Subject: Column palletizing robot arm for our bagging lines

Hello,

We build bagging lines for feed mills, flour mills and fertiliser works. At the end of each line people still stack the sacks by hand. We want a column palletizing robot arm, complete with its gripper, to fit into our lines. We expect to take 120 a year.

The sacks are woven polypropylene, 50 kg, about 800 × 500 mm lying flat. Pinholes in the weave are accepted, tears are not. We need 6 sacks a minute over two shifts. Sacks are picked and placed with their centres 1.15 to 2.0 m from the column's axis, over at least 280° round it, and with their tops 550 to 1,900 mm above the floor. They must lie in any direction and edge to edge.

Everything fixed to the floor has to fit into 750 × 900 mm. The hall gives 3.7 m of clear height, and our crane lifts 1,000 kg. The floor is concrete.

Our cabinet supplies 400 V three-phase, 6 kW, through two heavy-duty plugs of size 24 B. Air comes at 5 to 7 bar through a G1/4 connection. Some customers will hang on their own tool, so please keep the six M8 on 100 mm and the 63 mm recess of ISO 9409-1 at the wrist.

The air is dry but full of dust. We put up the fence and the safety circuit. If power or air fails, neither the arm nor a sack may come down. A fitter must be able to change a flexing cable on site without taking the robot apart.

We aim at about EUR 25,000 each without the cabinet. We know you as a house with cutting, bending, welding, machining and painting of its own, and with regular suppliers for castings, forgings, mouldings, extrusions, gears, heat treatment and plating.

Regards,
Purchasing, bagging lines

## Design

**What a 50 kg sack does at 2.25 m**

1. *Load case.* I estimate the gripper at 35 kg, the outer arm at 40 kg, and the carriage with inner arm and drives at 132 kg. With the sack the lift carries 257 kg, or 2,520 N. Lift acceleration is set at 6 m/s², which multiplies weights by 1.6. The tilt at the base is (85 kg × 2.25 m + 40 × 1.8 + 132 × 0.65) × 9.81 = 3.4 kN m at rest and 5.5 kN m in a controlled lift stop. If the lift's brake, which holds 8 kN, stops it alone, the tilt can reach 3.4 × 8.0 / 2.52 = 11 kN m.

2. *Four axes.* Sacks stay level, so slew, lift, elbow and wrist are enough.

**Where to turn, and how to reach**

3. *The whole column turns.* With a fixed column, the slewing ring (47 kg) and its drive (23 kg) would ride on the lift. It would then hold 3.2 kN, more than its rated 3.0 kN.

4. *A jointed arm, 1,400 + 850 mm.* A radial beam would push its tail 850 mm further out behind the column at the shortest reach. Two equal arms of 1,125 mm would tilt the elbow reducer with about 1.8 kN m in a lift stop, above its permitted 1,666 N m. With 850 mm it is (85 × 0.85 + 40 × 0.4) × 9.81 × 1.6 = 1.4 kN m.

**Lifting without a counterweight**

5. *Rack and pinion, with the motor on the carriage.* A 32 mm ball screw of 20 mm lead would need 1,800 rpm for 600 mm/s, but at 1.9 m free length whip limits it to about 1,200. A torn belt would drop the arm. The 2 kW servo gives 6.4 N m × 15 / 0.03 m = 3.2 kN, rated 3.0 kN after losses. Its 16 N m brake holds 8 kN.

6. *No counterweight.* One of 250 kg would bring the 820 kg machine over the crane's 1,000 kg, and it costs money. The price is that the lift motor holds 84% of its rating at standstill.

7. *Guides.* Two size 35 rails stand 210 mm apart, with blocks 365 mm apart in height. The tilt at the rails, 2.9 kN m × 1.6, puts about 6.4 kN on each block. The slew's peak torque can add 2.6 kN m / 0.21 m / 2 = 6.2 kN.

**Slew, elbow and wrist drives**

8. *Slew.* A 35:1 planetary gearbox and a 17-tooth pinion walk round a 96-tooth ring, 198:1 in all. The ring leaves the middle open for cables. It costs less than a large hollow reducer, which serves the price aim. Rated torque is 1,150 N m, peak 2,600. At about 700 kg m² the peak reaches 90°/s in 0.4 s.

9. *Elbow and wrist.* Cycloidal reducers carry tilt in their own bearings, so no separate bearing is needed. The elbow is 121:1, rated 350 N m; some 80 kg m² reach 120°/s in 0.5 s. The wrist is 57:1, rated 100 N m.

**Column and arms in welded steel**

10. *Column, 300 × 300 × 8 mm.* Its second moment is 1.33 × 10⁸ mm⁴, so 3.4 kN m over 1.9 m lowers the wrist by about 0.5 mm. A 200 mm tube would give 1.8 mm and has no room for the rails.

11. *Arms, 120 × 100 mm tube.* The inner wall is 8 mm, the outer 5 mm. Where the inner arm's root cheeks end, 2.35 kN m over 97,000 mm³ gives 24 MPa at rest and 39 MPa in a lift stop.

12. *Weldments, not castings.* At 120 a year laser-cut plate and sawn tube need no patterns. Price decides this. Most seats are machined after stress relief, since welding moves them. The column's foot and the inner arm's flange are finished first, held flat on a jig plate, and are then the datums.

**Holding a sack that leaks air**

13. *Fingers from above.* Suction cups leak on woven cloth, and side clamps need room between sacks. Two combs of seven Ø12 mm fingers hook under the weave and swing level. The gripper's solid parts stay within the sack's outline.

14. *Holding.* The sack asks 245 N × 98 mm = 24 N m of each comb. Air at 5 bar gives 628 N × 59 mm = 37 N m, and the cylinder's end lock 860 N × 59 mm = 51 N m without air. A press plate steadies the sack and strips it off.

**Cables that twist and flex**

15. Lines rise through the ring to a clamp on the slew axis. Torsion-grade cables take ±165° over 1.3 m. The motor cables and the air hose for the arms part at couplers behind a 220 × 350 mm hatch, and the arms' signal cable at a board in the junction box, so the lines in the chain can be renewed without those that twist. The chain rises above the column's top, which the hall's height allows.

**Ends of travel**

16. Polyurethane buffers end slew and lift, and a pin limits folding. The slew buffers take 65 J, a run-in at 24°/s.

**How the pieces are made**

- Base, column and arm plates: laser or plasma cut, S235 or S355; seats milled.
- Tubes, pads and bars: sawn, then milled or drilled.
- Covers, brackets and flags: laser cut, most of them bent or rolled.
- Hubs and housings: S355, sawn or turned; the reducers' seats are cut after welding.
- Pinions: C45, hobbed and induction-hardened.
- Gripper frame: aluminium 6061, to keep weight off the wrist.
- Combs and levers: stainless steel, since they touch sacks.
- Bought: slewing ring, servos, gearboxes, reducers, rails, rack, chain, cylinders, valves, sensors, buffers.

**Assembly and service**

1. Weld, stress-relieve, machine and paint the weldments.
2. Screw the ring to the base and the turntable to the ring.
3. Fit rails, blocks and rack; crane the column onto the turntable.
4. Fit the slew drive and slide its plate to set the backlash.
5. Bolt the base to the shop floor, or some 20 kg on the stretched arm's wrist would tip the machine: (820 kg × 0.335 m − 237 kg m of arm and gripper) / 1.9 m. Fit carriage, lift drive, inner arm, elbow, outer arm and wrist.
6. Build the gripper on the bench and hang it on.
7. Fit couplers, chain and cables; close the clamps at mid-slew.
8. With carriage down and elbow folded, unbolt the machine, crane it by the cap's outer M20 thread, level it and anchor it.

Before the lift servo comes off, the carriage is lowered onto its buffers, because the brake leaves with the servo.

**Check against the brief**

- Payload 50 kg: met by calculation in controlled running: the lift holds 2.52 of 3.0 kN, and the elbow's tilt is 1.4 of 1.67 kN m. If the lift stops on its brake alone, the elbow's tilt can reach 0.866 × 8.0 / 2.52 = 2.7 kN m, less what the motor's rotor takes up. That is above the permitted 1,666 N m, though under the 3,332 N m that reducers of this size usually bear for a moment, and is to be tested. Before that the reducer's maker has to confirm how often it may occur, or the lift needs a softer brake.
- 6 sacks a minute: about 8 s a cycle estimated; to be tested, with the lift motor's temperature over two shifts.
- Radius 1.15 to 2.0 m: met, 1.0 to 2.25 m.
- Slew 280°: met, 330°.
- Sack tops 550 to 1,900 mm: met for reach; the gripper's feet, which come down on the sack, travel from 443 to 2,078 mm. That lifts a sack's top only 178 mm above a finished layer at 1,900 mm, about the sack's thickness, so the top layer may have to be filled from its open side; to be tested.
- Any direction: met for the wrist's joint, ±180°; its cable loops, once led anew, must allow it too.
- Edge to edge: missed as yet, and to be tested once the cables are led anew. The gripper's frame stays inside the sack's outline, but its cable loops hang just outside the long side and some 100 mm below the sack's top, where they can touch a neighbour. They must hang above the sack's top; how they then let the wrist turn has to be worked out.
- No torn sacks: to be tested; each of the 14 fingers carries 490 / 14 = 35 N at rest.
- Floor area 750 × 900 mm: met, 670 × 799 mm with stop post and flag.
- Concrete floor: not shown. A stop on the lift's brake alone can pull each anchor of one side with 11 kN m / 0.64 m / 4 = 4.3 kN; the floor's strength and thickness have to be asked of the buyer.
- Height 3.7 m: met, about 3,315 mm with the carriage at its top.
- Mass 1,000 kg: 820 kg estimated; to be weighed.
- Supply: met for the connections, two 24 B sockets and a G1/4 inlet. The servos add up to 5.95 kW at their shafts, without losses; they seldom all work at once, but losses could take them past 6 kW, so the draw over a cycle has to be worked out and is to be tested.
- Tool flange: met for screws and recess. The Ø6 mm dowel is our own, so other tools need that hole.
- Power failure: met at standstill by calculation, the lift's brake with 8.0 kN against 2.52. Slew, lift and elbow have brakes; the wrist has none and carries no weight about its axis. In motion the combs hold with 37 + 51 = 88 N m. On the lift's brake alone sack and press can ask 24 × 8.0 / 2.52 + 8 = 84, less the rotor's share; that is too close, and needs the stronger end locks named below. Also, the elbow's tilt in such a stop is to be tested, as under payload.
- Air failure: met at rest, 51 against 24 N m. Missed if an emergency stop comes at the same moment, which asks 59 N m. The comb cylinders need end locks for well over 84 N m / 59 mm = 1,400 N, perhaps with a larger bore, whose room between deck and press plate has to be checked.
- Dust: missed until the machine suits its zone. Bearings and guide blocks are sealed, but rack and pinions run open; wear to be tested. Flour and feed dust can also explode, so the buyer has to name the zone and the whole machine must suit it, at a higher price: its electrical parts, its open gears and its earthing against the sacks' static charge.
- Cable change on site: met for the lines in the chain, through the column's hatch and the junction box. The motor cables run in one piece from coupler to motor, so those of elbow and wrist are drawn through the arms. If the wrist's plugs don't pass the filled conduit, which isn't shown, they must be fitted on site. The twisting lines run unbroken from the drum's sockets and air inlet and have to be drawn in anew from the drum's hatch; to be tested.
- Price: not costed; bought parts and shop hours have to be added up before release. Weldments, planetary gearboxes and the missing counterweight serve it.

Weak spots that stay open: in a crash from full slew speed the stop post bends and must be renewed. It has to take 0.5 × 700 × 1.57² = 860 J less the buffer's 65 J; whether its weld holds has to be worked out. The welds at the inner arm's root see an estimated 29 MPa range per sack at an 8 s cycle against 37 allowed, and the hatch corners up to 162 at the fastest pace against 200. These two stresses are to be tested.

**To be done next**

1. Choose the end locks, settle the elbow's tilt with the reducer's maker and the anchors' pull with the buyer, work out the stop post's weld, the power draw and the price, and suit electrical parts, gears and earthing to the dust's zone; until then the machine isn't released.
2. Lead the gripper's cable loops anew, on the first machine.
3. Bring all this into the model below, which has none of it yet.

design.py (build123d, millimetres) builds the pieces and their assembly, and ends with product, the parts list, where each made piece names the folder of its shop programs. Part 1 of 5:

FILE: design.py
"""Four-axis column palletizer for 50 kg bags: slew, lift, elbow, wrist and a finger gripper."""

import functools
import math

from build123d import *


BASE_ANGLE = 30  # floor plate against the inner arm
ELBOW_ANGLE = -20
WRIST_ANGLE = 56
SLEW_RANGE, LIFT_RANGE = [-225, 105], [-1480, 155]
ELBOW_RANGE, WRIST_RANGE = [-135 - ELBOW_ANGLE, 135 - ELBOW_ANGLE], [-180 - WRIST_ANGLE, 180 - WRIST_ANGLE]

# ---------------------------------------------------------------- screws
PITCH = {3: 0.5, 4: 0.7, 5: 0.8, 6: 1, 8: 1.25, 10: 1.5, 12: 1.75, 16: 2, 20: 2.5, 36: 1.5}
CLEAR = {3: 3.4, 4: 4.5, 5: 5.5, 6: 6.6, 8: 9, 10: 11, 12: 13.5, 16: 17.5, 20: 22}
HEAD = {3: (5.5, 2.5), 4: (7, 3), 5: (8.5, 4), 6: (10, 5), 8: (13, 6), 10: (16, 8), 12: (18, 10), 16: (24, 14), 20: (30, 17)}  # ISO 4762: head, key
COUNTERBORE = {6: 11, 8: 15, 10: 18, 12: 20, 16: 26}
LEAD_IN = 0.5
FIT = 0.04  # a pilot in its H7 seat
EDGE_BREAK = 0.3  # on cut edges that a hand meets: by chamfer mill, tumbler or flap disc
DOWEL_IN = {6: 11, 10: 16}  # depth of a dowel's hole
DOWEL_SLOT = 3  # of two dowels far apart, the second has so much play toward the first


def circle(count, d, start=0):
    """Points evenly spaced on a bolt circle."""
    return [polar(d / 2, start + 360 * k / count) for k in range(count)]


def polar(r, angle):
    return r * math.cos(math.radians(angle)), r * math.sin(math.radians(angle))


def corners(x, y):
    return [(-x, -y), (x, -y), (x, y), (-x, y)]


def quartered(points):
    """The points, repeated in all four quarter turns."""
    return [p for x, y in points for p in ((x, y), (-y, x), (-x, -y), (y, -x))]


def shifted(points, dx=0, dy=0):
    return [(x + dx, y + dy) for x, y in points]


# ---------------------------------------------------------------- fixed base
FLOOR, FLOOR_T, FLOOR_CORNER = 670, 25, 18
FLOOR_HOLE = 460
ANCHORS = quartered([(305, 305), (305, 172), (172, 305)])  # M20
ANCHOR_L = 170  # the headroom that a whole anchor needs
LEVELLERS = quartered([(305, 232), (232, 305)])  # M12
DRUM_D, DRUM_TOP = 640, 310
DRUM_T = 10
BASE_GUSSET = [(0, 0), (85, 0), (85, 15), (15, 120), (0, 120)]
GUSSET_T = 15
SEAT_T, SEAT_HOLE, RECESS = 25, 350, 3
SEAT_DRAINS = circle(4, 520, 45)
SEAT_TOP = DRUM_TOP + SEAT_T
POST_T, POST_ANGLE = 30, 90  # stop and homing post behind the drum
SENSOR_GAP = 2.5  # half of the sensors' range
POST_BUFFER, SLEW_BUFFER = (375, 408), (40, 40, 10, 12)  # radius and height; diameter, length, stud and its length
BUFFER_PLATE_T = 4  # the striker covers half of a slew buffer; a bonded steel plate spreads its blow over the whole face
DRUM_HATCH = dict(d=DRUM_D, angle=0, z=180, w=160, h=160, rim=20)  # for the inner race's screws, the ring's nipple and the sockets' backs
HATCH_T = 2
SOCKET_ANGLES, SOCKET_Z = (72, 108), 165  # power and signal sockets, between the anchors and the post
SOCKET_PAD, SOCKET_CUT = (60, 170, 10), (36, 112)  # Han 24 B bulkhead cut-out
SOCKET_SCREWS = corners(16, 65)  # Han 24 B, M4
AIR_ANGLE, AIR_Z, G14 = 90, 70, (13.157, 1.337)  # G1/4 air inlet
SEAT_EARTH, COLUMN_EARTH, EARTH_LUG, EARTH_TAP = polar(195, 37.5), (70, 600), 2, 12  # M6 earth screws under the ring seat and inside the column

# ---------------------------------------------------------------- slewing ring and turntable
SLEW_MODULE, RING_TEETH, SLEW_TEETH, SLEW_FACE = 5, 96, 17, 50
SLEW_RATIO = 35
SLEW_X = -SLEW_MODULE * (RING_TEETH + SLEW_TEETH) / 2
RING_SPIGOT, RING_TRACK, RING_BORE, RING_GAP, RING_BALL = 460, 370, 270, 2, 25
RACE_H, RACE_STEP, RING_SINK = 56, 10, 13
RING_FIT = 0.2
RING_INNER = RING_TRACK - RING_GAP
OUTER_PCD, INNER_PCD = 430, 310
OUTER_BOLTS, INNER_BOLTS = circle(24, OUTER_PCD), circle(24, INNER_PCD, 7.5)  # M12
RING_Z = SEAT_TOP - RECESS
TABLE_Z, TABLE_T = RING_Z + RACE_STEP + RACE_H - RECESS, 23
TABLE_TOP = TABLE_Z + TABLE_T
SKIRT_D, SKIRT_T, SKIRT_Z, SKIRT_H = 700, 4, 300, 140
SKIRT_GAP = 5  # a lip inside the skirt keeps fingers from the gears
TABLE_D = SKIRT_D - 2 * SKIRT_T
CABLE_WAY = 250
FOOT_SEAT_D, FOOT_SEAT_FLAT, FOOT_SEAT_H = 676, 322, 1  # a raised seat for the column, which ends 8 short of skirt and striker
ACCESS, ACCESS_D = [polar(OUTER_PCD / 2, angle) for angle in (22.5, 90)], 22  # between them they pass over every screw of the outer race
SKIRT_HATCH = dict(d=SKIRT_D, angle=155, z=364, w=100, h=52, rim=16)  # the teeth are greased and their backlash is gauged through it
GEAR_NOTCH = 120  # the slew gearbox's nose and screws hang in it
SLEW_PLATE_FROM, SLEW_PLATE_W, SLEW_PLATE_T, SLEW_PLATE_PLAY = -207, 200, 15, 3  # it slides under its screws to set the backlash
SLEW_PLATE_SCREWS = [(x, y) for x in (-302, -230) for y in (-82, 82)]  # M12
FOOT_D, FOOT_T, FOOT_SINK = TABLE_D - 4, 22, 10
FOOT_TOP = TABLE_TOP + FOOT_T
FOOT_BOLTS = corners(92, 285) + corners(205, 205) + [(285, -92), (285, 92), (-285, -150), (-285, 150)]  # M16
FOOT_DOWELS = [(0, 290), (0, -290)]
LUG_END, LUG_W, LUG_T = 418, 80, 8
HOLDER_FROM, HOLDER_TO, HOLDER_H, HOLDER_T = 356, 430, 26, 3
POST_FROM, POST_TO, POST_FOOT_Z, POST_KNEE, POST_TOP = 360, 435, 170, 285, 426
POST = [(DRUM_D / 2, POST_FOOT_Z), (POST_FROM, POST_FOOT_Z), (POST_TO, SKIRT_Z), (POST_TO, POST_TOP), (POST_FROM, POST_TOP), (POST_FROM, POST_KNEE), (DRUM_D / 2, POST_KNEE)]  # radius and height
# The home sensors read a flag on the post. It slides 6 up or down in its slots and is set with a feeler; the weldments stray by 4
HOME_TOP, HOME_FOOT, HOME_TO, HOME_W, HOME_T = FOOT_TOP + HOLDER_T - SENSOR_GAP, 360, 464, 50, 3
HOME_SCREWS, HOME_SLOT, HOME_TAP = [(0, 376), (0, 408)], 18, 18  # M6
HOLDER_SCREWS = [(372, -18), (372, 18)]  # M6
SLEW_SENSORS = [(421, -16), (421, 16)]
SENSOR_CLAMP = (14, 72, 4)
STOP_ARM_FROM, STOP_ARM_TO, STOP_ARM_W, STOP_ARM_T = 245, 420, 64, 16
STOP_SPACER_L, STOP_SPACER_T = 85, 16
STOP_SCREWS = shifted(corners(18, 16), 282)  # M12
STOP_SLOT = (378, 50)  # middle, length
DOG, DOG_AT = (28, 90, 12), 374  # it is set in the slot to trip the zone switches of the cell
# The striker is let into the turntable's edge and welded; its flanks lie square to a squeezed buffer
STRIKER_FROM, STRIKER_TO, STRIKER_ROOT, STRIKER_FLANK, STRIKER_H = 330, 388, 28, 11, 35

# ---------------------------------------------------------------- column
COLUMN, COLUMN_R, COLUMN_L = 300, 16, 2430
COLUMN_T = 8
FACE = COLUMN / 2
CAP, CAP_T = 308, 20
# M20 for an eye bolt DIN 580 of 1200 kg, plugged in service: one over the bare column's centre of mass, one from which the whole machine hangs within 2 degrees, carriage down and elbow folded
LIFTING_TAPS, LIFTING_D = [(45, 0), (125, 0)], 20
TALL_GUSSET = [(0, 0), (115, 0), (115, 12), (35, 400), (0, 410)]
LOW_GUSSET = [(0, 0), (110, 0), (110, 10), (35, 135), (0, 142)]
GUSSET_AT = 126
WINDOW, WINDOW_Z, WINDOW_R = (176, 255), 632, 10
WINDOW_TAPS = corners(100, 140)  # M6
BOX_W, BOX_H, BOX_D, BOX_FLANGE, BOX_T, BOX_Z = 124, 212, 65, 20, 1.5, 944
BOX_SCREWS = corners(73, 78)  # M5
BOX_OUTLETS, BOX_OUTLET_D, BOX_OUTLET_AT = (-12, 12), 12, 30
BOX_HOLE, BOX_HOLE_Z = (104, 56), 985
BOX_SEAL_T, BOX_PAD_T, BOX_LEAD = 12, 6, (-53, 57)  # foam closes the box above and below
BOX_SEAL_SUNK, SEAL_SQUEEZE, PAD_SQUEEZE = 4, 5, 3  # under the box's edge; the box presses the foam onto the column
SERVICE, SERVICE_Z, SERVICE_RIM = (220, 350), 1365, 16  # hatch in the far side, over the couplers and the harness clamps
SERVICE_R = 50  # its corners lead the slew's torque and the far rail's load round it, clear of the cover's screws
SERVICE_SCREWS = [(side * (SERVICE[0] + SERVICE_RIM) / 2, z) for side in (-1, 1) for z in (-165, 0, 165)]  # M5
SPAN = (COLUMN_T - FACE, FACE - COLUMN_T - 1)  # of the shelf and the bars that are welded across the column
SHELF_Y, SHELF_T, SHELF_Z = (25, 120), 8, 1440  # the chain's cables and hose plug in here
COUPLERS = {name: (28 * k - 84, 95 - 45 * (k % 2)) for k, name in enumerate(("lift encoder", "wrist encoder", "wrist power", "air", "elbow encoder", "elbow power", "lift power"))}  # 33 between the plugs
# The harness hangs from the first clamp, on the slew axis; the second holds what comes down again. Each line's diameter, and its place across both
CLAMP_WAYS = {"column earth": (4.5, -70), "slew power": (11, -58), "slew encoder": (7, -45), "lift encoder": (7, -34), "wrist encoder": (7, -23), "wrist power": (8, -12),
              "air": (8, 12), "elbow encoder": (7, 24), "elbow power": (10, 37), "lift power": (12, 52), "board": (7, 68)}
CLAMPS, CLAMP_SCREWS, CLAMP_BAR = [(0, 1260), (-85, 1215)], (-82, 0, 82), (8, 30, 60)  # y and height; M5; the bar's section and its feet
JAW_L, JAW, JAW_BITE, JAW_GROOVES = 182, 20, 0.3, (5, 8, 10, 12)  # each jaw presses so far into a sheath
COUPLER = (20, 1.5, 40, 40)  # thread and its pitch; length with its plugs, above and below
BOARD, BOARD_T, BOARD_Z, BOARD_LIFT = (104, 90), 1.6, 895, 10
BOARD_SCREWS = corners(47, 40) + [(0, -20), (0, 20)]  # M3
BOARD_PLUGS = {"cabinet": (-16, 36), "arm": (27, 36), "slew 1": (-10, -36), "slew 2": (10, -36), "lift 1": (-30, -36), "lift 2": (30, -36)}
BACK_HOLE, BACK_HOLE_Z = 44, 540  # slew motor and sensor cables
RAIL_Y, RAIL_Z, RAIL_L = 105, 603, 2220
RAIL_W, RAIL_H, RAIL_PITCH, RAIL_END, RAIL_SINK = 34, 29, 80, 30, 12  # size 35 profile rail
RAIL_HOLES = list(range(RAIL_END, RAIL_L, RAIL_PITCH))
RAIL_RUN_OUT = 12  # the taps of the rail pads run out into holes in the column
BLOCK_W, BLOCK_L, BLOCK_H, BLOCK_FLOAT = 70, 112, 55, 7.5  # size 35 block
BLOCK_SCREWS, BLOCK_TAP, BLOCK_SINK = corners(25, 25), 12, 9  # M8
RAIL_PAD_W, RAIL_PAD_T, SHOULDER = 45, 12, (5, 3)
LIFT_MODULE, LIFT_TEETH, LIFT_FACE, LIFT_RATIO = 3, 20, 36, 15
LIFT_PITCH = math.pi * LIFT_MODULE
LIFT_R = LIFT_MODULE * LIFT_TEETH / 2
RACK, RACK_TEETH, RACK_SINK = 29, 212, 9  # module 3 rack, 29 x 29
RACK_L = RACK_TEETH * LIFT_PITCH
RACK_BACK = LIFT_R - LIFT_MODULE + RACK
RACK_HOLES, RACK_HOLE_IN = [62 + 125 * k for k in range(16)], 10  # M8
RACK_PAD_W, RACK_PAD_T, RACK_TAP = 25, 27, 20
STOP_BAR, STOP_BAR_Z = (100, 132, 50), (546, 2810)
BUFFER_D, BUFFER_H, BUFFER_STUD, BUFFER_TAP, BUFFER_Y = 30, 25, 9, 16, 48
LIFT_SENSOR_X, SENSOR_HOLE, SENSOR_HOLE_X = 90, 14, 20
SENSOR, SENSOR_L, SENSOR_SCREWS = 18, 36, [(4, -5.5), (4, 5.5)]  # block sensor, M3

# ---------------------------------------------------------------- carriage
CARRIAGE_X = FACE + RAIL_PAD_T + BLOCK_H
CARRIAGE_W, CARRIAGE_H, CARRIAGE_T, CARRIAGE_Z = 290, 510, 25, 2365
CARRIAGE_FACE = CARRIAGE_X + CARRIAGE_T
BLOCK_Z = (2197, 2562)
LAND_T, LAND_PLAY = 3, 1  # the far blocks lie against a land on the back, the near ones align themselves
# The buffers meet the floors of two notches, 37 past the range below and 30 above; a stop from 600 mm/s takes 35 and 26, with its delay
NOTCH_W, NOTCH_BELOW, NOTCH_ABOVE = 140, 28, 20
CARRIAGE_HOLDS = shifted(corners(40, 110), 0, 75)  # for M8 clamp screws while it is machined, behind the arm's flange
EDGE_TAPS, EDGE_TAP = (2182, 2212), 9  # M6 for a cable cleat
LIFT_Z, PINION_WAY = 2215, 112
RACK_Z = LIFT_Z - 168 * LIFT_PITCH
DRIVE_PLATE, DRIVE_T, DRIVE_SLOT = (250, 150), 12, 17
DRIVE_SCREWS = corners(105, 55)  # M10
FLAG_Z, FLAG_W, FLAG_T, FLAG_FROM, FLAG_TO = 2600, 36, 6, 85, 100
FLAG_Y, FLAG_SCREWS, FLAG_TAP, FLAG_SLOT = FACE + SENSOR + SENSOR_GAP, (98, 116), 14, 9.5  # M5; the slots set the gap
LIFT_TRIP = 3  # the limit sensors switch so far past the range
LIFT_SENSOR_Z = [FLAG_Z + end + side * (FLAG_W / 2 + LIFT_TRIP) for side, end in zip((-1, 1), LIFT_RANGE)]
BRACKET_Z, BRACKET_H, BRACKET_T, BRACKET_FROM, BRACKET_END = 2440, 100, 8, -62, -108
BRACKET_SCREWS = [(-123, -28), (-123, 28)]  # M8
CHAIN_W, CHAIN_H, CHAIN_PITCH, CHAIN_SIDE, CHAIN_BAR = 112, 45, 45, 8, (30, 4)
CHAIN_LINKS, CHAIN_RISE, CHAIN_BEND = 65, 45, 7  # links in all, links along the column, hinges in the half turn
CHAIN_END, CHAIN_FOOT, CHAIN_STANDOFF = 60, (42, 12), 8
CHAIN_Y, CHAIN_Z = -FACE - CHAIN_STANDOFF - CHAIN_H / 2, 1050
CHAIN_MOVING_Y = CHAIN_Y - CHAIN_PITCH / math.tan(math.pi / 2 / CHAIN_BEND)
CHAIN_END_Z = CHAIN_Z + CHAIN_PITCH * (2 * CHAIN_RISE + CHAIN_BEND - 1 - CHAIN_LINKS)
CHAIN_SCREWS = [(x, z) for x in (-42, 42) for z in (12, 32)]  # M5, from each end
GRIP_Z, GRIP_UNDER = (18, 26), 10  # strain relief in each end of the chain
# Each cable's diameter, and its place across the chain
LANES = {"lift encoder": (7, -33), "arm signals": (6, -25), "wrist encoder": (7, -17), "wrist power": (8, -8), "air": (8, 1), "elbow encoder": (7, 10), "elbow power": (10, 19), "lift power": (12, 31)}
BRACKET_Y = CHAIN_MOVING_Y + CHAIN_H / 2 + CHAIN_STANDOFF

# ---------------------------------------------------------------- arms
INNER_L, OUTER_L = 1400, 850
INNER_Z = 2480
TUBE_W, TUBE_H = 120, 100
INNER_T, INNER_R, OUTER_T, OUTER_R = 8, 12, 5, 10  # the tubes' walls and corners
ROOT_FACE = 1  # at the hubs the tubes' flanges are bevelled at 45 degrees down to this, and welded through; their webs make a groove with the hub
FLANGE, FLANGE_T, FLANGE_Z = 280, 22, 2440
FLANGE_BOLTS = [(y, z) for y in (-88, 88) for z in (-120, -40, 40, 120)]  # M12
FLANGE_DOWELS = [(-122, -80), (122, -80)]  # the flange has a hole and a slot
ROOT_X = CARRIAGE_FACE + FLANGE_T
HAUNCH_L, HAUNCH_UP, HAUNCH_DOWN, HAUNCH_T = 255, 40, 60, 6
CHEEK_T = 15  # the cheeks stand on the tube, flush with its sides; the weld fills the groove over its corners
VENT_D, VENT_X = 5, ROOT_X + 30  # the hollows under the haunch plates breathe into the tube in welding and furnace
ROOT_WINDOW, ROOT_WINDOW_R, ROOT_WINDOW_X = (70, 62), 8, 84
HUB_BLOCK, HUB_BLOCK_X, HUB_BLOCK_SCREWS = (150, 34, 20), 224, (-68, 18)  # sensor distribution block, M4
OUTLET_D = 34
INNER_OUTLET, INNER_CONDUIT = 1135, 1122  # from the slew axis
OUTER_OUTLET, OUTER_CONDUIT = 660, 220  # from the elbow
CONDUIT_D, GLAND_THREAD, GLAND_BORE, GLAND_L = 34, 36, 29, 42  # M36 x 1.5 conduit fitting
GRIP_H = 12  # a gland of the same thread grips the lines where they leave the outer arm
# Each line's diameter, and its place in the conduit
WRIST_WAYS = {"wrist power": (8, 6, -6), "wrist encoder": (7, 6, 6), "air": (8, -6, -6), "valve 1": (6, -6, 6), "valve 2": (5, 0, 0), "switch 1": (4, 0, 11), "switch 2": (4, 0, -11)}
FOLD_D, FOLD_OUT, FOLD_X = 16, 18, 1272
FOLD_LUG_W, FOLD_LUG_T, FOLD_LUG_ARC = 24, 15, 40  # on the outer arm; it meets the pin at 156 degrees
ELBOW_D, ELBOW_Z, ELBOW_H, ELBOW_BEVEL = 210, 2420, 130, (58, 30)  # bevel: from the axis, angle
HUB_Z, HUB_H, HUB_BEVEL = 2300, 115, (15, 22)  # deep enough for the weld above and below the tube
OUTER_Z = HUB_Z + HUB_H / 2
HUB_WALL, HUB_WEB, HUB_BORE = 12, 20, 60
HUB_SEAT, HUB_PLAY = 190, 0.6  # the hub plate drops onto a turned shoulder
HUB_HOLDS = circle(4, 165, 45)  # for M6 clamp screws while it is machined
ZERO_W, ZERO_H = 8, 10  # a pin laid in the half-round notches on both sides of the elbow gives its zero
WRIST_ZERO = 60  # a stepped gauge of the same width lies in a slot of the wrist housing's rim and a notch of the neck; angle round the axis
COVER_T, COVER_TAP = 3, 11
COVER_FLAT, COVER_SLOPE = [(70, -70), (70, 70)], [(-50, -94), (-50, 94)]  # M5; the second pair from the fold
WRIST_D, WRIST_Z, WRIST_H, WRIST_BEVEL = 165, 2300, 115, (43, 30)
OUTPUT_DROP = 8  # elbow output face under its housing

# Cycloidal reducers of sizes 40E and 20E; heights from the housing's mouth
ELBOW_RV = dict(flange=190, pilot=160, output=128, face=-OUTPUT_DROP, under=12, seat=36, top=70, bolts=circle(16, 175, 11.25), bolt=8,
                taps=circle(6, 90), tap=12, dowel=polar(45, 90), dowel_d=10, web=24, servo_tap=18, grease=68, ring=155, ratio=121)
WRIST_RV = dict(flange=145, pilot=124, output=105, face=-5, under=10, seat=30, top=60, bolts=circle(16, 135, 11.25), bolt=6,
                taps=circle(6, 84, 30), tap=8, dowel=polar(42, 0), dowel_d=6, web=18, servo_tap=12, grease=52, ring=119, ratio=57)
O_RING, O_GROOVE, O_RING_Z, O_LEAD_IN = 3, 4.1, 7, 1  # on the reducer's pilot, squeezed 17%
PILOT_L = 16

# Servos: frame, pilot, bolt circle, screw, shaft and its length, body length, cap and its length, plugs' reach and diameter, length of its brake, its rating plate's size and place
SLEW_SERVO = dict(frame=130, pilot=110, pcd=145, bolt=8, shaft=22, out=55, body=182, cap=100, cap_l=56, reach=76, plug=30, brake=45, elbow=(0, 1, 0), plate=(50, 35, 125))
LIFT_SERVO = dict(SLEW_SERVO, body=220, cap=76, cap_l=43, reach=36, plug=26, elbow=(0, 0, -1))
ELBOW_SERVO = dict(frame=110, pilot=95, pcd=130, bolt=8, shaft=19, out=55, body=180, cap=88, cap_l=46, reach=100, plug=28, brake=45, elbow=(0, 0, -1), plate=(30, 45, 118))
WRIST_SERVO = dict(frame=80, pilot=70, pcd=90, bolt=6, shaft=19, out=35, body=122, cap=78, cap_l=33, reach=12, plug=14, brake=0, elbow=(0, 0, -1), plate=(34, 50, 70))
SERVO_FLANGE, SERVO_SEAM, SERVO_PLATE_T, PLUG_NUT = 12, (1, 0.6), 0.8, (3, 12)

# Planetary gearboxes of size 115 with a long bearing nose: 110 pilot, four M8 tapped on 130, a splined shaft with an M12 centre
GEARBOX_SIZE, GEARBOX_D, GEARBOX_FLANGE, GEARBOX_PILOT, GEARBOX_PILOT_L = 115, 114, 22, 110, 12
GEARBOX_NOSE, GEARBOX_COLLAR, GEARBOX_OUT, GEARBOX_CENTRE, GEARBOX_TAP = (96, 40), 42, 77, 28, 17
GEARBOX_BOLTS = circle(4, 130, 45)
SLEW_GEARBOX, LIFT_GEARBOX = (201, 42), (126, 30)  # length, motor adapter
GEARBOX_FLARE = 12  # the round case widens into its adapter
SPLINE_TEETH, SPLINE_MODULE, SPLINE_D, SPLINE_SHAFT, SPLINE_HUB = 24, 1.25, 32, (29.25, 31.75), (29.5, 32.25)  # DIN 5480 32 x 1.25 x 24, with straight flanks
SPLINE_L, PINION_SINK_D = 36, 40
END_WASHER = (38, 8)

# ---------------------------------------------------------------- gripper
NECK_D, NECK_Z, NECK_H, NECK_SINK = 120, 2215, 83, 14
TOOL_BORE, TOOL_BOLTS, TOOL_DOWEL = 63, circle(6, 100), polar(51, 76)
TOOL_TAP, NECK_DOWEL_HOLE, SIDE_TAP, LEG_TAP, COMB_TAP = 21, 12, 22, 24, 18  # depths
MOUNT_L, MOUNT_W, MOUNT_T, SIDE_T, SPIGOT_H = 340, 180, 15, 15, 4
MOUNT_IN = MOUNT_W - 2 * SIDE_T
TOOL_FIT = 0.1  # the milled spigot in the tool flange
MOUNT_PLAY, MOUNT_LEAD_IN, MOUNT_HOLE = 1, 1, 25  # play on each side; the wrist drains through the hole
BAR_W, BAR_H = 30, 20
BAR_X, BAR_SCREWS = (MOUNT_L - BAR_W) / 2, (-51, -17, 17, 51)  # M6
BAR_Z = NECK_Z - MOUNT_T - BAR_H
SIDE_SCREWS = (-140, -105, 105, 140)  # M8
SIDE_WINDOW, SIDE_WINDOW_Z = (200, 85), 74  # in the far plate; the press cylinder's hoses are plugged in through it
DECK_L, DECK_W, DECK_T, DECK_Z = 590, 380, 12, 2068
DECK_TOP = DECK_Z + DECK_T
HOSE_WAYS, HOSE_WAY_D = [(-140, -116), (140, -116)], 32
SWITCH_PLUGS, SWITCH_PLUG = [(-120, -160), (120, -160)], (12, 1, 32, 22)  # the combs' switches plug in at the deck
LOOM_X, LOOM_D, LOOM_WALL, LOOM_TAB, LOOM_SCREW_X, LOOM_TAP = 128, 15, 2.5, 1.6, 109, 15  # a lined clip on the deck's edge, between two fingers and clear of the lever, takes the loops' pull off the plugs; M5
LOOM = {"air": 65, "valve 1": 185, "valve 2": 255, "switch 1": 304, "switch 2": 346}  # where each line lies round the clip
LEG_W, LEG_T, LEG_H, LEG_X, LEG_SCREWS = 60, 20, 145, 272, (-18, 18)  # M8
LEG_HOLE = 50  # M5 for a guard, under the deck
COMB_Y, COMB_Z, COMB_D, COMB_FLAT, COMB_SEAT = 160, 1953, 30, 12, 20
BEARING, BEARING_SEAT = (17, 35, 10), 34.98  # 6003-2RS in an N7 seat
JOURNAL_SHOULDER, LEG_BORE = 22, 30
FINGERS = [85 * k for k in range(-3, 4)]
FINGER_D, FINGER_TIP, FINGER_POINT = 12, 98, 20
FINGER_SOCKET, FINGER_SHANK = 16, 25  # the full bar stands in a reamed socket, and its stud only pulls
FINGER_RELIEF, FINGER_FLATS = (6.2, 2.5), (5, 5)  # M8 thread's run-out; spanner flats on the stud's end
LEVER_X, LEVER_L, LEVER_T, LEVER_HUB, LEVER_EYE, LEVER_LEAN = -45, 72, 15, 54, 26, 50  # the stroke swings it through 90 degrees
PIN_D, FORK_W, FORK_GAP = 12, 30, 15.4
CYLINDER_PIVOT = (-125, 2040)
CYLINDER_D, CYLINDER_BORE, CYLINDER_ROD, CYLINDER_STROKE, CYLINDER_L = 46, 40, 16, 100, 176
HANGER_L, HANGER_BACK, HANGER_UNDER, HANGER_SCREWS = 30, 14, 14, (-8, 8)  # M6
PRESS_L, PRESS_W, PRESS_T, PRESS_Z = 520, 240, 4, 1943
PRESS_STROKE, PRESS_LIFT = 80, 30  # the plate rises by 30, clear of the shut fingers, and goes 30 under the posts' feet
PRESS_RANGE = [-PRESS_LIFT, PRESS_STROKE - PRESS_LIFT]
GUIDE_X, GUIDE_D, GUIDE_L, GUIDE_TAP = 112, 12, 195, 18  # two rods keep the plate level and square; M6
BUSHING, BUSHING_FLANGE, BUSHING_SINK, BUSHING_WAY = (21, 30), (42, 6), 4, 21.5  # linear ball bushing LMF12UU
BUSHING_SCREWS = circle(4, 32, 45)  # M4
FINGER_SLOT, LEVER_SLOT = (20, 54), (26, 98)  # in the plate: width, and how near its middle they end
PRESS_BODY, PRESS_H, PRESS_BORE, PRESS_ROD, PRESS_OUT = 45, PRESS_STROKE + 33, 32, 16, 7  # compact cylinder of 32 bore
PRESS_SCREWS = corners(17, 17)  # M6
PILLAR_D, PILLAR_WAY = 20, 24
VALVE, VALVE_AT, VALVE_SCREWS = (140, 56, 42), (25, 2138), (-58, 58)  # M4

LEVER_PIN = (COMB_Y - LEVER_L * math.sin(math.radians(LEVER_LEAN)), COMB_Z + LEVER_L * math.cos(math.radians(LEVER_LEAN)))
CYLINDER_SPAN = math.dist(LEVER_PIN, CYLINDER_PIVOT)
CYLINDER_TILT = math.degrees(math.atan2(LEVER_PIN[1] - CYLINDER_PIVOT[1], LEVER_PIN[0] - CYLINDER_PIVOT[0]))
PILLAR_L = DECK_TOP - PRESS_OUT - PRESS_LIFT - PRESS_Z - PRESS_T

# ---------------------------------------------------------------- features
UP = (Align.CENTER, Align.CENTER, Align.MIN)
DOWN = (Align.CENTER, Align.CENTER, Align.MAX)


def top(z):
    return Plane.XY.offset(z)


def under(z):
    """A face that looks down, with x as it is and y turned round."""
    return Plane((0, 0, z), (1, 0, 0), (0, 0, -1))


def holes(face, points, d, depth):
    """Holes from a face of the part in work."""
    with Locations(face), Locations(*points):
        Cylinder(d / 2, depth, align=DOWN, mode=Mode.SUBTRACT)


def rods(z0, z1, points, d, mode=Mode.ADD):
    """Upright cylinders between two heights."""
    with Locations(*[(x, y, min(z0, z1)) for x, y in points]):
        Cylinder(d / 2, abs(z1 - z0), align=UP, mode=mode)


def bores(z0, z1, points, d):
    rods(z0, z1, points, d, Mode.SUBTRACT)


def seat(z, way, at, d, depth):
    """A bore with its lead-in, from height z, upward (1) or downward (-1)."""
    bores(z, z + way * depth, [at], d)
    with Locations(Plane((*at, z), z_dir=(0, 0, way))):
        Cone(d / 2 + LEAD_IN, d / 2, LEAD_IN, align=UP, mode=Mode.SUBTRACT)


def dowel_holes(z, way, points, d, t):
    """Reamed from height z, upward (1) or downward (-1), with a smaller hole on through thickness t to knock the dowel out."""
    bores(z, z + way * DOWEL_IN[d], points, d)
    bores(z, z + way * t, points, d - 1)


def dowel_slot(z, way, dowels, d):
    """For the second of two dowels, from height z, upward (1) or downward (-1); it lies toward the first."""
    (x0, y0), (x, y) = dowels
    with BuildSketch(top(z)) as slot, Locations((x, y)):
        SlotOverall(d + DOWEL_SLOT, d, math.degrees(math.atan2(y - y0, x - x0)))
    extrude(slot.sketch, way * DOWEL_IN[d], mode=Mode.SUBTRACT)


def zero_notch(d, z, way):
    """In the rim of a hub, on its +y side; from height z, upward (1) or downward (-1)."""
    bores(z, z + way * ZERO_H, [(0, d / 2)], ZERO_W)


def shell_window(d, t, angle, z, w, h):
    """A window in a rolled shell, w wide in the flat."""
    arc = math.degrees(w / (d / 2 - t / 2))
    with BuildSketch(Plane.XZ.rotated((0, 0, angle - arc / 2))) as window, Locations((d / 2, z)):
        Rectangle(4 * t, h)
    revolve(window.sketch, Axis.Z, arc, mode=Mode.SUBTRACT)


def wall_face(d, angle, z):
    """On a round wall, looking outward, y upward."""
    return Plane((*polar(d / 2, angle), z), polar(1, angle + 90), polar(1, angle))


def hatch_screws(hatch):
    """M5 in the cover's corners, each as its angle and height from the hatch's middle."""
    return corners(math.degrees((hatch["w"] + hatch["rim"]) / hatch["d"]), hatch["h"] / 2 - 8)


def hatch_taps(hatch, floor):
    return [wall_face(hatch["d"], hatch["angle"] + angle, hatch["z"] + z - floor) for angle, z in hatch_screws(hatch)]


def hatch_opening(hatch, t, floor):
    shell_window(hatch["d"], t, hatch["angle"], hatch["z"] - floor, hatch["w"], hatch["h"])
    for face in hatch_taps(hatch, floor):
        holes(face, [(0, 0)], 5, t + 1)


def turn(profile, mode=Mode.ADD):
    """Revolves (diameter, z) points about Z."""
    with BuildSketch(Plane.XZ) as section:
        Polygon(*[(d / 2, z) for d, z in profile], align=None)
    revolve(section.sketch, Axis.Z, mode=mode)


def sleeve(bore, d, z0, z1, mode=Mode.ADD):
    turn([(bore, z0), (d, z0), (d, z1), (bore, z1)], mode)


def hexagon(across, z0, z1, mode=Mode.ADD):
    with BuildSketch(top(z0)) as flats:
        RegularPolygon(across / 2, 6, major_radius=False)
    extrude(flats.sketch, z1 - z0, mode=mode)


def block(x, y, z, mode=Mode.ADD):
    """A box between the given (from, to) pairs."""
    with Locations((sum(x) / 2, sum(y) / 2, sum(z) / 2)):
        Box(abs(x[1] - x[0]), abs(y[1] - y[0]), abs(z[1] - z[0]), mode=mode)


def both(half):
    return -half, half


def bent_strip(path, t, plane):
    """The section of a sheet bent at right angles to an inside radius of 1.5 t; path is its middle."""
    with BuildSketch(plane) as section:
        with BuildLine() as middle:
            FilletPolyline(*path, radius=2 * t)
            offset(middle.line, t / 2, side=Side.BOTH, kind=Kind.ARC)
        make_face()
        for end, before in ((path[0], path[1]), (path[-1], path[-2])):
            way = (Vector(end) - Vector(before)).normalized()
            with Locations(Vector(end) + way * t):
                Rectangle(2 * t, 2 * t, mode=Mode.SUBTRACT)
    return section.sketch


def gear_outline(module, teeth, backlash=0.0, start=0.0):
    """Involute spur teeth of 20 degrees with the root that a hob leaves, the first on the ray at start."""
    pitch, pressure, nose = module * teeth / 2, math.radians(20), 0.25 * module
    base, tip, deep = pitch * math.cos(pressure), pitch + module, 1.25 * module - nose
    involute = lambda r: math.tan(a := math.acos(min(base / r, 1))) - a
    half = lambda r: math.degrees((math.pi * module / 2 - backlash) / (2 * pitch) + involute(pitch) - involute(r))
    land = math.pi * module / 4 + backlash / 2 - deep * math.tan(pressure) - nose / math.cos(pressure)
    side = []
    for lean in map(math.radians, (0, 25, 45, 58, 67)):
        x, y = deep * math.tan(lean) + nose * math.sin(lean), pitch - deep - nose * math.cos(lean)
        side.append((math.hypot(x, y), 180 / teeth - math.degrees(math.atan2(x, y) + (land - deep * math.tan(lean)) / pitch)))
    side += [(r, half(r)) for r in (side[-1][0] + (tip - side[-1][0]) * share for share in (0.2, 0.4, 0.7, 1))]
    side = side[::2] if teeth > 60 else side
    tooth = [(r, -a) for r, a in side] + [(tip, 0)] + side[::-1] + [(side[0][0], 180 / teeth)]
    points = [polar(r, start + 360 * k / teeth + a) for k in range(teeth) for r, a in tooth]
    return Face(Wire([Edge.make_three_point_arc(*(points[(k + i) % len(points)] for i in range(3))) for k in range(0, len(points), 2)]))


def spline_outline(root, tip, play):
    """The corners of a splined shaft's section, its teeth thinner by play."""
    half = lambda d: math.degrees((math.pi * SPLINE_MODULE / 2 - play + (SPLINE_D - 1.1 * SPLINE_MODULE - d) * math.tan(math.radians(30))) / d)
    tooth = [(root, -half(root)), (tip, -half(tip)), (tip, half(tip)), (root, half(root))]
    return [polar(d / 2, 360 * k / SPLINE_TEETH + a) for k in range(SPLINE_TEETH) for d, a in tooth]


def spline(diameters, play, z0, z1, mode=Mode.ADD):
    with BuildSketch(top(z0)) as section:
        Polygon(*spline_outline(*diameters, play), align=None)
    extrude(section.sketch, z1 - z0, mode=mode)


def flat_piece(outline, t):
    with BuildPart() as piece:
        with BuildSketch():
            Polygon(*outline, align=None)
        extrude(amount=t, dir=(0, 0, 1))
    return piece.part


# ---------------------------------------------------------------- made: base
def make_floor_plate():
    with BuildPart() as piece:
        with BuildSketch() as outline:
            Rectangle(FLOOR, FLOOR)
            chamfer(outline.vertices(), FLOOR_CORNER)
            Circle(FLOOR_HOLE / 2, mode=Mode.SUBTRACT)
        extrude(amount=FLOOR_T)
        bores(0, FLOOR_T, ANCHORS, CLEAR[20])
        bores(0, FLOOR_T, LEVELLERS, 12)
    return piece.part


def make_drum():
    with BuildPart() as piece:
        sleeve(DRUM_D - 2 * DRUM_T, DRUM_D, 0, DRUM_TOP - FLOOR_T)
        for angle in SOCKET_ANGLES:
            shell_window(DRUM_D, DRUM_T, angle, SOCKET_Z - FLOOR_T, *SOCKET_CUT)
        hatch_opening(DRUM_HATCH, DRUM_T, FLOOR_T)
        holes(wall_face(DRUM_D, AIR_ANGLE, AIR_Z - FLOOR_T), [(0, 0)], G14[0], 2 * DRUM_T)
    return piece.part


def cover_size(hatch):
    """Its arc in degrees, and its height."""
    return 2 * math.degrees((hatch["w"] + 2 * hatch["rim"]) / hatch["d"]), hatch["h"] + hatch["rim"]


def hatch_cover(hatch):
    """Rolled to its shell, about z, with its middle on +x."""
    arc, high = cover_size(hatch)
    with BuildPart() as piece:
        with BuildSketch(Plane.XZ.rotated((0, 0, -arc / 2))), Locations(((hatch["d"] + HATCH_T) / 2, 0)):
            Rectangle(HATCH_T, high)
        revolve(axis=Axis.Z, revolution_arc=arc)
        for angle, z in hatch_screws(hatch):
            holes(wall_face(hatch["d"] + 2 * HATCH_T, angle, z), [(0, 0)], CLEAR[5], 2 * HATCH_T)
    return piece.part


def make_drum_cover():
    return hatch_cover(DRUM_HATCH)


def make_skirt_cover():
    return hatch_cover(SKIRT_HATCH)


def make_base_gusset():
    return flat_piece(BASE_GUSSET, GUSSET_T)


def make_ring_seat():
    with BuildPart() as piece:
        sleeve(SEAT_HOLE, DRUM_D, 0, SEAT_T)
        seat(SEAT_T, -1, (0, 0), RING_SPIGOT, RECESS)
        bores(0, SEAT_T, OUTER_BOLTS, 12)
        bores(0, SEAT_T, SEAT_DRAINS, 9)
        bores(0, EARTH_TAP, [SEAT_EARTH], 6)
    return piece.part


POST_EDGE = Plane((POST_TO, 0, POST_T / 2), (0, 0, -1), (1, 0, 0))


def make_stop_post():
    with BuildPart() as piece:
        add(flat_piece(POST, POST_T))
        bores(0, POST_T, [POST_BUFFER], SLEW_BUFFER[2])
        holes(POST_EDGE, HOME_SCREWS, 6, HOME_TAP)
    return piece.part


HOME_CORNER = POST_TO + HOME_T / 2, HOME_TOP - HOME_T / 2
HOME_PATH = [(HOME_CORNER[0], HOME_FOOT), HOME_CORNER, (HOME_TO, HOME_CORNER[1])]


def make_home_flag():
    """About the slew axis, with the post on +x."""
    with BuildPart() as piece:
        extrude(bent_strip(HOME_PATH, HOME_T, Plane.XZ.offset(HOME_W / 2)), HOME_W, (0, 1, 0))
        with BuildSketch(Plane.YZ.offset(POST_TO)), Locations(*HOME_SCREWS):
            SlotOverall(HOME_SLOT, CLEAR[6], 90)
        extrude(amount=HOME_T, mode=Mode.SUBTRACT)
    return piece.part


def make_socket_pad():
    w, h, t = SOCKET_PAD
    with BuildPart() as piece:
        with BuildSketch():
            RectangleRounded(w, h, 5)
            RectangleRounded(*SOCKET_CUT, 5, mode=Mode.SUBTRACT)
        extrude(amount=t)
        bores(0, t, SOCKET_SCREWS, 4)
    return piece.part


# ---------------------------------------------------------------- made: turntable
def striker_outline(grow=0):
    root = STRIKER_ROOT / 2 + grow
    tip = root + (STRIKER_TO - STRIKER_FROM) * math.tan(math.radians(STRIKER_FLANK))
    return [(STRIKER_FROM - grow, -root), (STRIKER_TO, -tip), (STRIKER_TO, tip), (STRIKER_FROM - grow, root)]


def make_turntable():
    with BuildPart() as piece:
        with BuildSketch():
            Circle(TABLE_D / 2)
            Circle(CABLE_WAY / 2, mode=Mode.SUBTRACT)
            Polygon(*striker_outline(), align=None, mode=Mode.SUBTRACT)
            with Locations((SLEW_X - GEAR_NOTCH / 2, 0)):
                RectangleRounded(2 * GEAR_NOTCH, GEAR_NOTCH, 12, mode=Mode.SUBTRACT)
        extrude(amount=TABLE_T)
        sleeve(FOOT_SEAT_D, SKIRT_D, TABLE_T - FOOT_SEAT_H, TABLE_T, Mode.SUBTRACT)
        block((FOOT_SEAT_FLAT, SKIRT_D / 2), both(SKIRT_D / 2), (TABLE_T - FOOT_SEAT_H, TABLE_T), Mode.SUBTRACT)
        seat(0, 1, (0, 0), RING_INNER, RECESS)
        bores(0, TABLE_T, INNER_BOLTS + SLEW_PLATE_SCREWS, 12)
        bores(0, TABLE_T, ACCESS, ACCESS_D)
        bores(0, TABLE_T, FOOT_BOLTS, 16)
        dowel_holes(TABLE_T, -1, FOOT_DOWELS, 10, TABLE_T)
    return piece.part


def make_slew_plate():
    """About the slew axis, as it lies on the turntable."""
    with BuildPart() as piece:
        with BuildSketch():
            with Locations((SLEW_PLATE_FROM - SLEW_PLATE_W / 2, 0)):
                RectangleRounded(SLEW_PLATE_W, SLEW_PLATE_W, 10)
            Circle(TABLE_D / 2 - SLEW_PLATE_PLAY, mode=Mode.INTERSECT)
            with Locations(*SLEW_PLATE_SCREWS):
                SlotOverall(12 + 2 * SLEW_PLATE_PLAY, CLEAR[12], mode=Mode.SUBTRACT)
        extrude(amount=SLEW_PLATE_T)
        seat(SLEW_PLATE_T, -1, (SLEW_X, 0), GEARBOX_PILOT, SLEW_PLATE_T)
        bores(0, SLEW_PLATE_T, shifted(GEARBOX_BOLTS, SLEW_X), CLEAR[8])
    return piece.part


SKIRT_NOTCH = (0, SKIRT_H, STRIKER_ROOT + 9, 2 * STRIKER_H)  # for the striker: angle, middle, width and height, open above


def make_skirt():
    with BuildPart() as piece:
        sleeve(TABLE_D, SKIRT_D, 0, SKIRT_H)
        chamfer(piece.edges().filter_by(GeomType.CIRCLE), EDGE_BREAK)
        shell_window(SKIRT_D, SKIRT_T, *SKIRT_NOTCH)
        hatch_opening(SKIRT_HATCH, SKIRT_T, SKIRT_Z)
    return piece.part


def make_skirt_lip():
    with BuildPart() as piece:
        sleeve(DRUM_D + 2 * SKIRT_GAP, TABLE_D, 0, SKIRT_T)
    return piece.part


def sensor_taps(at):
    return shifted(SENSOR_SCREWS, *at)


def make_sensor_lug():
    with BuildPart() as piece:
        with BuildSketch():
            with Locations((LUG_END - 50, 0)):
                RectangleRounded(100, LUG_W, 6)
            Circle(SKIRT_D / 2, mode=Mode.SUBTRACT)
        extrude(amount=LUG_T)
        bores(0, LUG_T, HOLDER_SCREWS, 6)
    return piece.part


SLEW_SENSOR_TAPS = [p for at in SLEW_SENSORS for p in sensor_taps(at)]
HOLDER_PATH = [(side * (LUG_W - HOLDER_T) / 2, z) for side, z in ((-1, HOLDER_H), (-1, HOLDER_T / 2), (1, HOLDER_T / 2), (1, HOLDER_H))]


def make_sensor_holder():
    with BuildPart() as piece:
        extrude(bent_strip(HOLDER_PATH, HOLDER_T, Plane.YZ.offset(HOLDER_FROM)), HOLDER_TO - HOLDER_FROM, (1, 0, 0))
        bores(0, HOLDER_T, HOLDER_SCREWS, CLEAR[6])
        bores(0, HOLDER_T, SLEW_SENSOR_TAPS, 3)
    return piece.part


def make_sensor_clamp():
    with BuildPart() as piece:
        with BuildSketch(), Locations((SLEW_SENSOR_TAPS[0][0], 0)):
            RectangleRounded(*SENSOR_CLAMP[:2], 2)
        extrude(amount=SENSOR_CLAMP[2])
        bores(0, SENSOR_CLAMP[2], SLEW_SENSOR_TAPS, CLEAR[3])
    return piece.part


def make_stop_spacer():
    with BuildPart() as piece:
        block((STOP_ARM_FROM, STOP_ARM_FROM + STOP_SPACER_L), both(STOP_ARM_W / 2), (0, STOP_SPACER_T))
        bores(0, STOP_SPACER_T, STOP_SCREWS, CLEAR[12])
    return piece.part


def make_stop_arm():
    with BuildPart() as piece:
        with BuildSketch():
            with Locations(((STOP_ARM_FROM + STOP_ARM_TO) / 2, 0)):
                RectangleRounded(STOP_ARM_TO - STOP_ARM_FROM, STOP_ARM_W, 5)
            with Locations((STOP_SLOT[0], 0)):
                SlotOverall(STOP_SLOT[1], CLEAR[12], mode=Mode.SUBTRACT)
        extrude(amount=STOP_ARM_T)
        bores(0, STOP_ARM_T, STOP_SCREWS, CLEAR[12])
    return piece.part


def make_zone_dog():
    with BuildPart() as piece:
        Box(*DOG, align=DOWN)
        bores(-DOG[2], 0, [(0, 0)], 12)
    return piece.part


def make_striker():
    return flat_piece(striker_outline(), STRIKER_H)


def pinion(module, teeth, face):
    """Its upper face lies against the gearbox's collar, and an end washer holds it on the spline."""
    with BuildPart() as piece:
        extrude(gear_outline(module, teeth, 0.05 * module), face, (0, 0, 1))
        spline(SPLINE_HUB, 0, 0, face, Mode.SUBTRACT)
        seat(face, -1, (0, 0), SPLINE_HUB[1], LEAD_IN + 1)
        if face > SPLINE_L:
            bores(0, face - SPLINE_L, [(0, 0)], PINION_SINK_D)
    return piece.part

def make_slew_pinion():
    return pinion(SLEW_MODULE, SLEW_TEETH, SLEW_FACE)


def make_lift_pinion():
    return pinion(LIFT_MODULE, LIFT_TEETH, LIFT_FACE)


def make_end_washer():
    with BuildPart() as piece:
        sleeve(CLEAR[12], END_WASHER[0], 0, END_WASHER[1])
    return piece.part


# ---------------------------------------------------------------- made: column
def make_column_foot():
    with BuildPart() as piece:
        with BuildSketch():
            Circle(FOOT_D / 2)
            Circle(CABLE_WAY / 2, mode=Mode.SUBTRACT)
            Polygon(*striker_outline(2), align=None, mode=Mode.SUBTRACT)
            with Locations((SLEW_PLATE_FROM - SLEW_PLATE_W / 2, 0)):
                RectangleRounded(SLEW_PLATE_W + 2 * SLEW_PLATE_PLAY, SLEW_PLATE_W + 2 * SLEW_PLATE_PLAY, 12, mode=Mode.SUBTRACT)
        extrude(amount=FOOT_T)
        bores(0, FOOT_T, FOOT_BOLTS, CLEAR[16])
        bores(FOOT_T - FOOT_SINK, FOOT_T, FOOT_BOLTS, COUNTERBORE[16])
        dowel_holes(0, 1, FOOT_DOWELS, 10, FOOT_T)
        dowel_slot(0, 1, FOOT_DOWELS, 10)
        bores(0, FOOT_T, STOP_SCREWS, 12)
        bores(0, FOOT_T, ACCESS, ACCESS_D)
    return piece.part


def column_face(angle, z=0):
    """The face that looks along angle, with y upward and its origin on the floor's level plus z."""
    return Plane((*polar(FACE, angle), z - FOOT_TOP), polar(1, angle + 90), polar(1, angle))


def lift_sensor_taps():
    return [(-x, z) for height in LIFT_SENSOR_Z for x, z in sensor_taps((LIFT_SENSOR_X, height))]


def make_column():
    near, far, back, front = (column_face(angle) for angle in (-90, 90, 180, 0))
    with BuildPart() as piece:
        with BuildSketch():
            RectangleRounded(COLUMN, COLUMN, COLUMN_R)
            RectangleRounded(COLUMN - 2 * COLUMN_T, COLUMN - 2 * COLUMN_T, COLUMN_R - COLUMN_T, mode=Mode.SUBTRACT)
        extrude(amount=COLUMN_L)
        with BuildSketch(near):
            with Locations((0, WINDOW_Z)):
                RectangleRounded(*WINDOW, WINDOW_R)
            with Locations((0, BOX_HOLE_Z)):
                RectangleRounded(*BOX_HOLE, WINDOW_R)
        extrude(amount=-COLUMN_T, mode=Mode.SUBTRACT)
        with BuildSketch(far), Locations((0, SERVICE_Z)):
            RectangleRounded(*SERVICE, SERVICE_R)
        extrude(amount=-COLUMN_T, mode=Mode.SUBTRACT)
        holes(far, shifted(SERVICE_SCREWS, 0, SERVICE_Z), 5, COLUMN_T)
        holes(near, shifted(WINDOW_TAPS, 0, WINDOW_Z), 6, COLUMN_T)
        holes(near, shifted(BOX_SCREWS, 0, BOX_Z) + shifted(CHAIN_SCREWS, 0, CHAIN_Z), 5, COLUMN_T)
        holes(near, shifted(BOARD_SCREWS, 0, BOARD_Z), 3, COLUMN_T)
        holes(back, [(0, BACK_HOLE_Z)], BACK_HOLE, COLUMN_T)
        holes(far, lift_sensor_taps(), 3, COLUMN_T)
        holes(far, [COLUMN_EARTH], 6, COLUMN_T)
        holes(far, [(-SENSOR_HOLE_X, LIFT_SENSOR_Z[1])], SENSOR_HOLE, COLUMN_T)
        holes(front, [(y, RAIL_Z + z) for y in both(RAIL_Y) for z in RAIL_HOLES], RAIL_RUN_OUT, COLUMN_T)
    return piece.part


def make_column_cap():
    with BuildPart() as piece:
        with BuildSketch():
            RectangleRounded(CAP, CAP, COLUMN_R)
        extrude(amount=CAP_T)
        bores(0, CAP_T, LIFTING_TAPS, LIFTING_D)
    return piece.part


def make_column_cover():
    with BuildPart() as piece:
        with BuildSketch():
            RectangleRounded(*[side + 2 * SERVICE_RIM for side in SERVICE], WINDOW_R)
        extrude(amount=HATCH_T)
        bores(0, HATCH_T, SERVICE_SCREWS, CLEAR[5])
    return piece.part


def make_tall_gusset():
    with BuildPart() as piece:
        add(flat_piece(TALL_GUSSET, GUSSET_T))
        chamfer([edge for face in piece.faces().filter_by(Plane.XY) for edge in face.edges()], EDGE_BREAK)
    return piece.part


def make_low_gusset():
    return flat_piece(LOW_GUSSET, GUSSET_T)


def make_rail_pad():
    """Along x, with a datum shoulder for the rail at -y."""
    edge = -RAIL_W / 2 - SHOULDER[0]
    with BuildPart() as piece:
        block((0, RAIL_L), (edge, edge + RAIL_PAD_W), (0, RAIL_PAD_T))
        block((0, RAIL_L), (edge, -RAIL_W / 2), (0, RAIL_PAD_T + SHOULDER[1]))
        bores(0, RAIL_PAD_T, [(x, 0) for x in RAIL_HOLES], 8)
    return piece.part


def make_rack_pad():
    """Along x; the rack's back lies against the shoulder at y = 0."""
    with BuildPart() as piece:
        block((0, RACK_L), (-SHOULDER[0], RACK_PAD_W - SHOULDER[0]), (0, RACK_PAD_T))
        block((0, RACK_L), (-SHOULDER[0], 0), (0, RACK_PAD_T + SHOULDER[1]))
        bores(RACK_PAD_T - RACK_TAP, RACK_PAD_T, [(x, RACK_HOLE_IN) for x in RACK_HOLES], 8)
    return piece.part


BUFFER_SEATS = [(CARRIAGE_X + CARRIAGE_T / 2 - FACE, y) for y in both(BUFFER_Y)]


def make_stop_bar():
    out, across, high = STOP_BAR
    with BuildPart() as piece:
        block((0, out), both(across / 2), (-high, 0))
        bores(-BUFFER_TAP, 0, BUFFER_SEATS, 8)
    return piece.part


BOX_KNEE, BOX_FLAP, BOX_GAP = 2.5 * BOX_T, BOX_W / 2 - 4 * BOX_T, 2
BOX_SIDE = [(BOX_W / 2 + BOX_FLANGE, BOX_T / 2), ((BOX_W - BOX_T) / 2, BOX_T / 2), ((BOX_W - BOX_T) / 2, BOX_D - BOX_T / 2)]
BOX_PATH = [(-x, z) for x, z in BOX_SIDE] + BOX_SIDE[::-1]


def make_junction_box():
    """A hat section on z = 0, with a flap below."""
    t, floor = BOX_T, -BOX_H / 2
    flap = [(floor + 2 * BOX_KNEE, BOX_D - t / 2), (floor + t / 2, BOX_D - t / 2), (floor + t / 2, BOX_GAP)]
    with BuildPart() as piece:
        extrude(bent_strip(BOX_PATH, t, Plane.XZ.offset(-floor - BOX_KNEE)), BOX_H - BOX_KNEE, (0, 1, 0))
        extrude(bent_strip(flap, t, Plane.YZ.offset(-BOX_FLAP)), 2 * BOX_FLAP, (1, 0, 0))
        bores(0, t, BOX_SCREWS, CLEAR[5])
        holes(Plane.XZ.offset(-floor), [(at, BOX_OUTLET_AT) for at in BOX_OUTLETS], BOX_OUTLET_D, t)
    return piece.part


def make_coupler_shelf():
    with BuildPart() as piece:
        block(SPAN, SHELF_Y, (0, SHELF_T))
        bores(0, SHELF_T, COUPLERS.values(), COUPLER[0])
    return piece.part


CLAMP_BOLTS = [(x, 0) for x in CLAMP_SCREWS]
# Each groove's place, its diameter and its depth; the sheath bulges into its spare width
GROOVES = [(x, min(size for size in JAW_GROOVES if size >= d), d / 2 - JAW_BITE) for d, x in CLAMP_WAYS.values()]


CLAMP_ENDS = SPAN[0] + CLAMP_BAR[0] / 2, SPAN[1] - CLAMP_BAR[0] / 2
CLAMP_PATH = [(CLAMP_ENDS[0], CLAMP_BAR[2]), *[(x, -CLAMP_BAR[0] / 2) for x in CLAMP_ENDS], (CLAMP_ENDS[1], CLAMP_BAR[2])]


def make_clamp_bar():
    """The jaws lie on z = 0, between two feet that are welded flat on the column's walls."""
    t, high, _ = CLAMP_BAR
    with BuildPart() as piece:
        extrude(bent_strip(CLAMP_PATH, t, Plane.XZ.offset(high / 2)), high, (0, 1, 0))
        bores(-t, 0, CLAMP_BOLTS, 5)
    return piece.part


def make_clamp_jaw():
    """Two of them meet at z = 0; the lines run along y."""
    with BuildPart() as piece:
        Box(JAW_L, JAW, JAW, align=DOWN)
        for x, d, depth in GROOVES:
            holes(Plane.XZ.offset(JAW / 2), [(x, d / 2 - depth)], d, JAW)
        bores(-JAW, 0, CLAMP_BOLTS, CLEAR[5])
    return piece.part


def make_sensor_board():
    with BuildPart() as piece:
        Box(*BOARD, BOARD_T, align=UP)
        bores(0, BOARD_T, BOARD_SCREWS, 3.2)
    return piece.part


# ---------------------------------------------------------------- made: carriage; x across the column, y upward
BLOCK_BOLTS = [p for y in both(RAIL_Y) for z in BLOCK_Z for p in shifted(BLOCK_SCREWS, y, z - CARRIAGE_Z)]


LAND = (BLOCK_W / 2 - RAIL_Y + LAND_PLAY, RAIL_Y - BLOCK_W / 2)
CARRIAGE_EDGE = Plane((-CARRIAGE_W / 2, -CARRIAGE_Z, CARRIAGE_T / 2), (0, 1, 0), (-1, 0, 0))


def make_carriage():
    with BuildPart() as piece:
        with BuildSketch():
            RectangleRounded(CARRIAGE_W, CARRIAGE_H, 12)
        extrude(amount=CARRIAGE_T)
        block(LAND, both(CARRIAGE_H / 2), (-LAND_T, 0))
        with BuildSketch(top(-LAND_T)):
            for side, deep in ((-1, NOTCH_BELOW), (1, NOTCH_ABOVE)):
                with Locations((0, side * CARRIAGE_H / 2)):
                    RectangleRounded(NOTCH_W, 2 * deep, 5)
            with Locations((0, LIFT_Z - CARRIAGE_Z)):
                RectangleRounded(PINION_WAY, PINION_WAY, 10)
        extrude(amount=LAND_T + CARRIAGE_T, mode=Mode.SUBTRACT)
        bores(-LAND_T, CARRIAGE_T, BLOCK_BOLTS + CARRIAGE_HOLDS, CLEAR[8])
        bores(CARRIAGE_T - BLOCK_SINK, CARRIAGE_T, BLOCK_BOLTS, COUNTERBORE[8])
        bores(0, CARRIAGE_T, shifted(FLANGE_BOLTS, 0, FLANGE_Z - CARRIAGE_Z), 12)
        dowel_holes(CARRIAGE_T, -1, shifted(FLANGE_DOWELS, 0, FLANGE_Z - CARRIAGE_Z), 10, CARRIAGE_T)
        bores(0, CARRIAGE_T, shifted(DRIVE_SCREWS, 0, LIFT_Z - CARRIAGE_Z), 10)
        bores(CARRIAGE_T - FLAG_TAP, CARRIAGE_T, [(y, FLAG_Z - CARRIAGE_Z) for y in FLAG_SCREWS], 5)
        holes(CARRIAGE_EDGE, [(z, 0) for z in EDGE_TAPS], 6, EDGE_TAP)
    return piece.part


def make_drive_plate():
    with BuildPart() as piece:
        with BuildSketch():
            RectangleRounded(*DRIVE_PLATE, 10)
            with Locations(*DRIVE_SCREWS):  # the slots set the pinion's mesh
                SlotOverall(DRIVE_SLOT, CLEAR[10], mode=Mode.SUBTRACT)
        extrude(amount=DRIVE_T)
        seat(DRIVE_T, -1, (0, 0), GEARBOX_PILOT, DRIVE_T)
        bores(0, DRIVE_T, GEARBOX_BOLTS, CLEAR[8])
    return piece.part


FLAG_CORNER = CARRIAGE_FACE + FLAG_T / 2, FLAG_Y + FLAG_T / 2
FLAG_PATH = [(FLAG_CORNER[0], FLAG_FROM), FLAG_CORNER, (FLAG_TO, FLAG_CORNER[1])]


def make_limit_flag():
    with BuildPart() as piece:
        extrude(bent_strip(FLAG_PATH, FLAG_T, top(-FLAG_W / 2)), FLAG_W, (0, 0, 1))
        with BuildSketch(Plane.YZ.offset(CARRIAGE_FACE)), Locations(*[(y, 0) for y in FLAG_SCREWS]):
            SlotOverall(FLAG_SLOT, CLEAR[5])
        extrude(amount=FLAG_T, mode=Mode.SUBTRACT)
    return piece.part


BRACKET_CORNER = ROOT_X + BRACKET_T / 2, BRACKET_Y + BRACKET_T / 2
BRACKET_PATH = [(BRACKET_FROM, BRACKET_CORNER[1]), BRACKET_CORNER, (BRACKET_CORNER[0], BRACKET_END)]
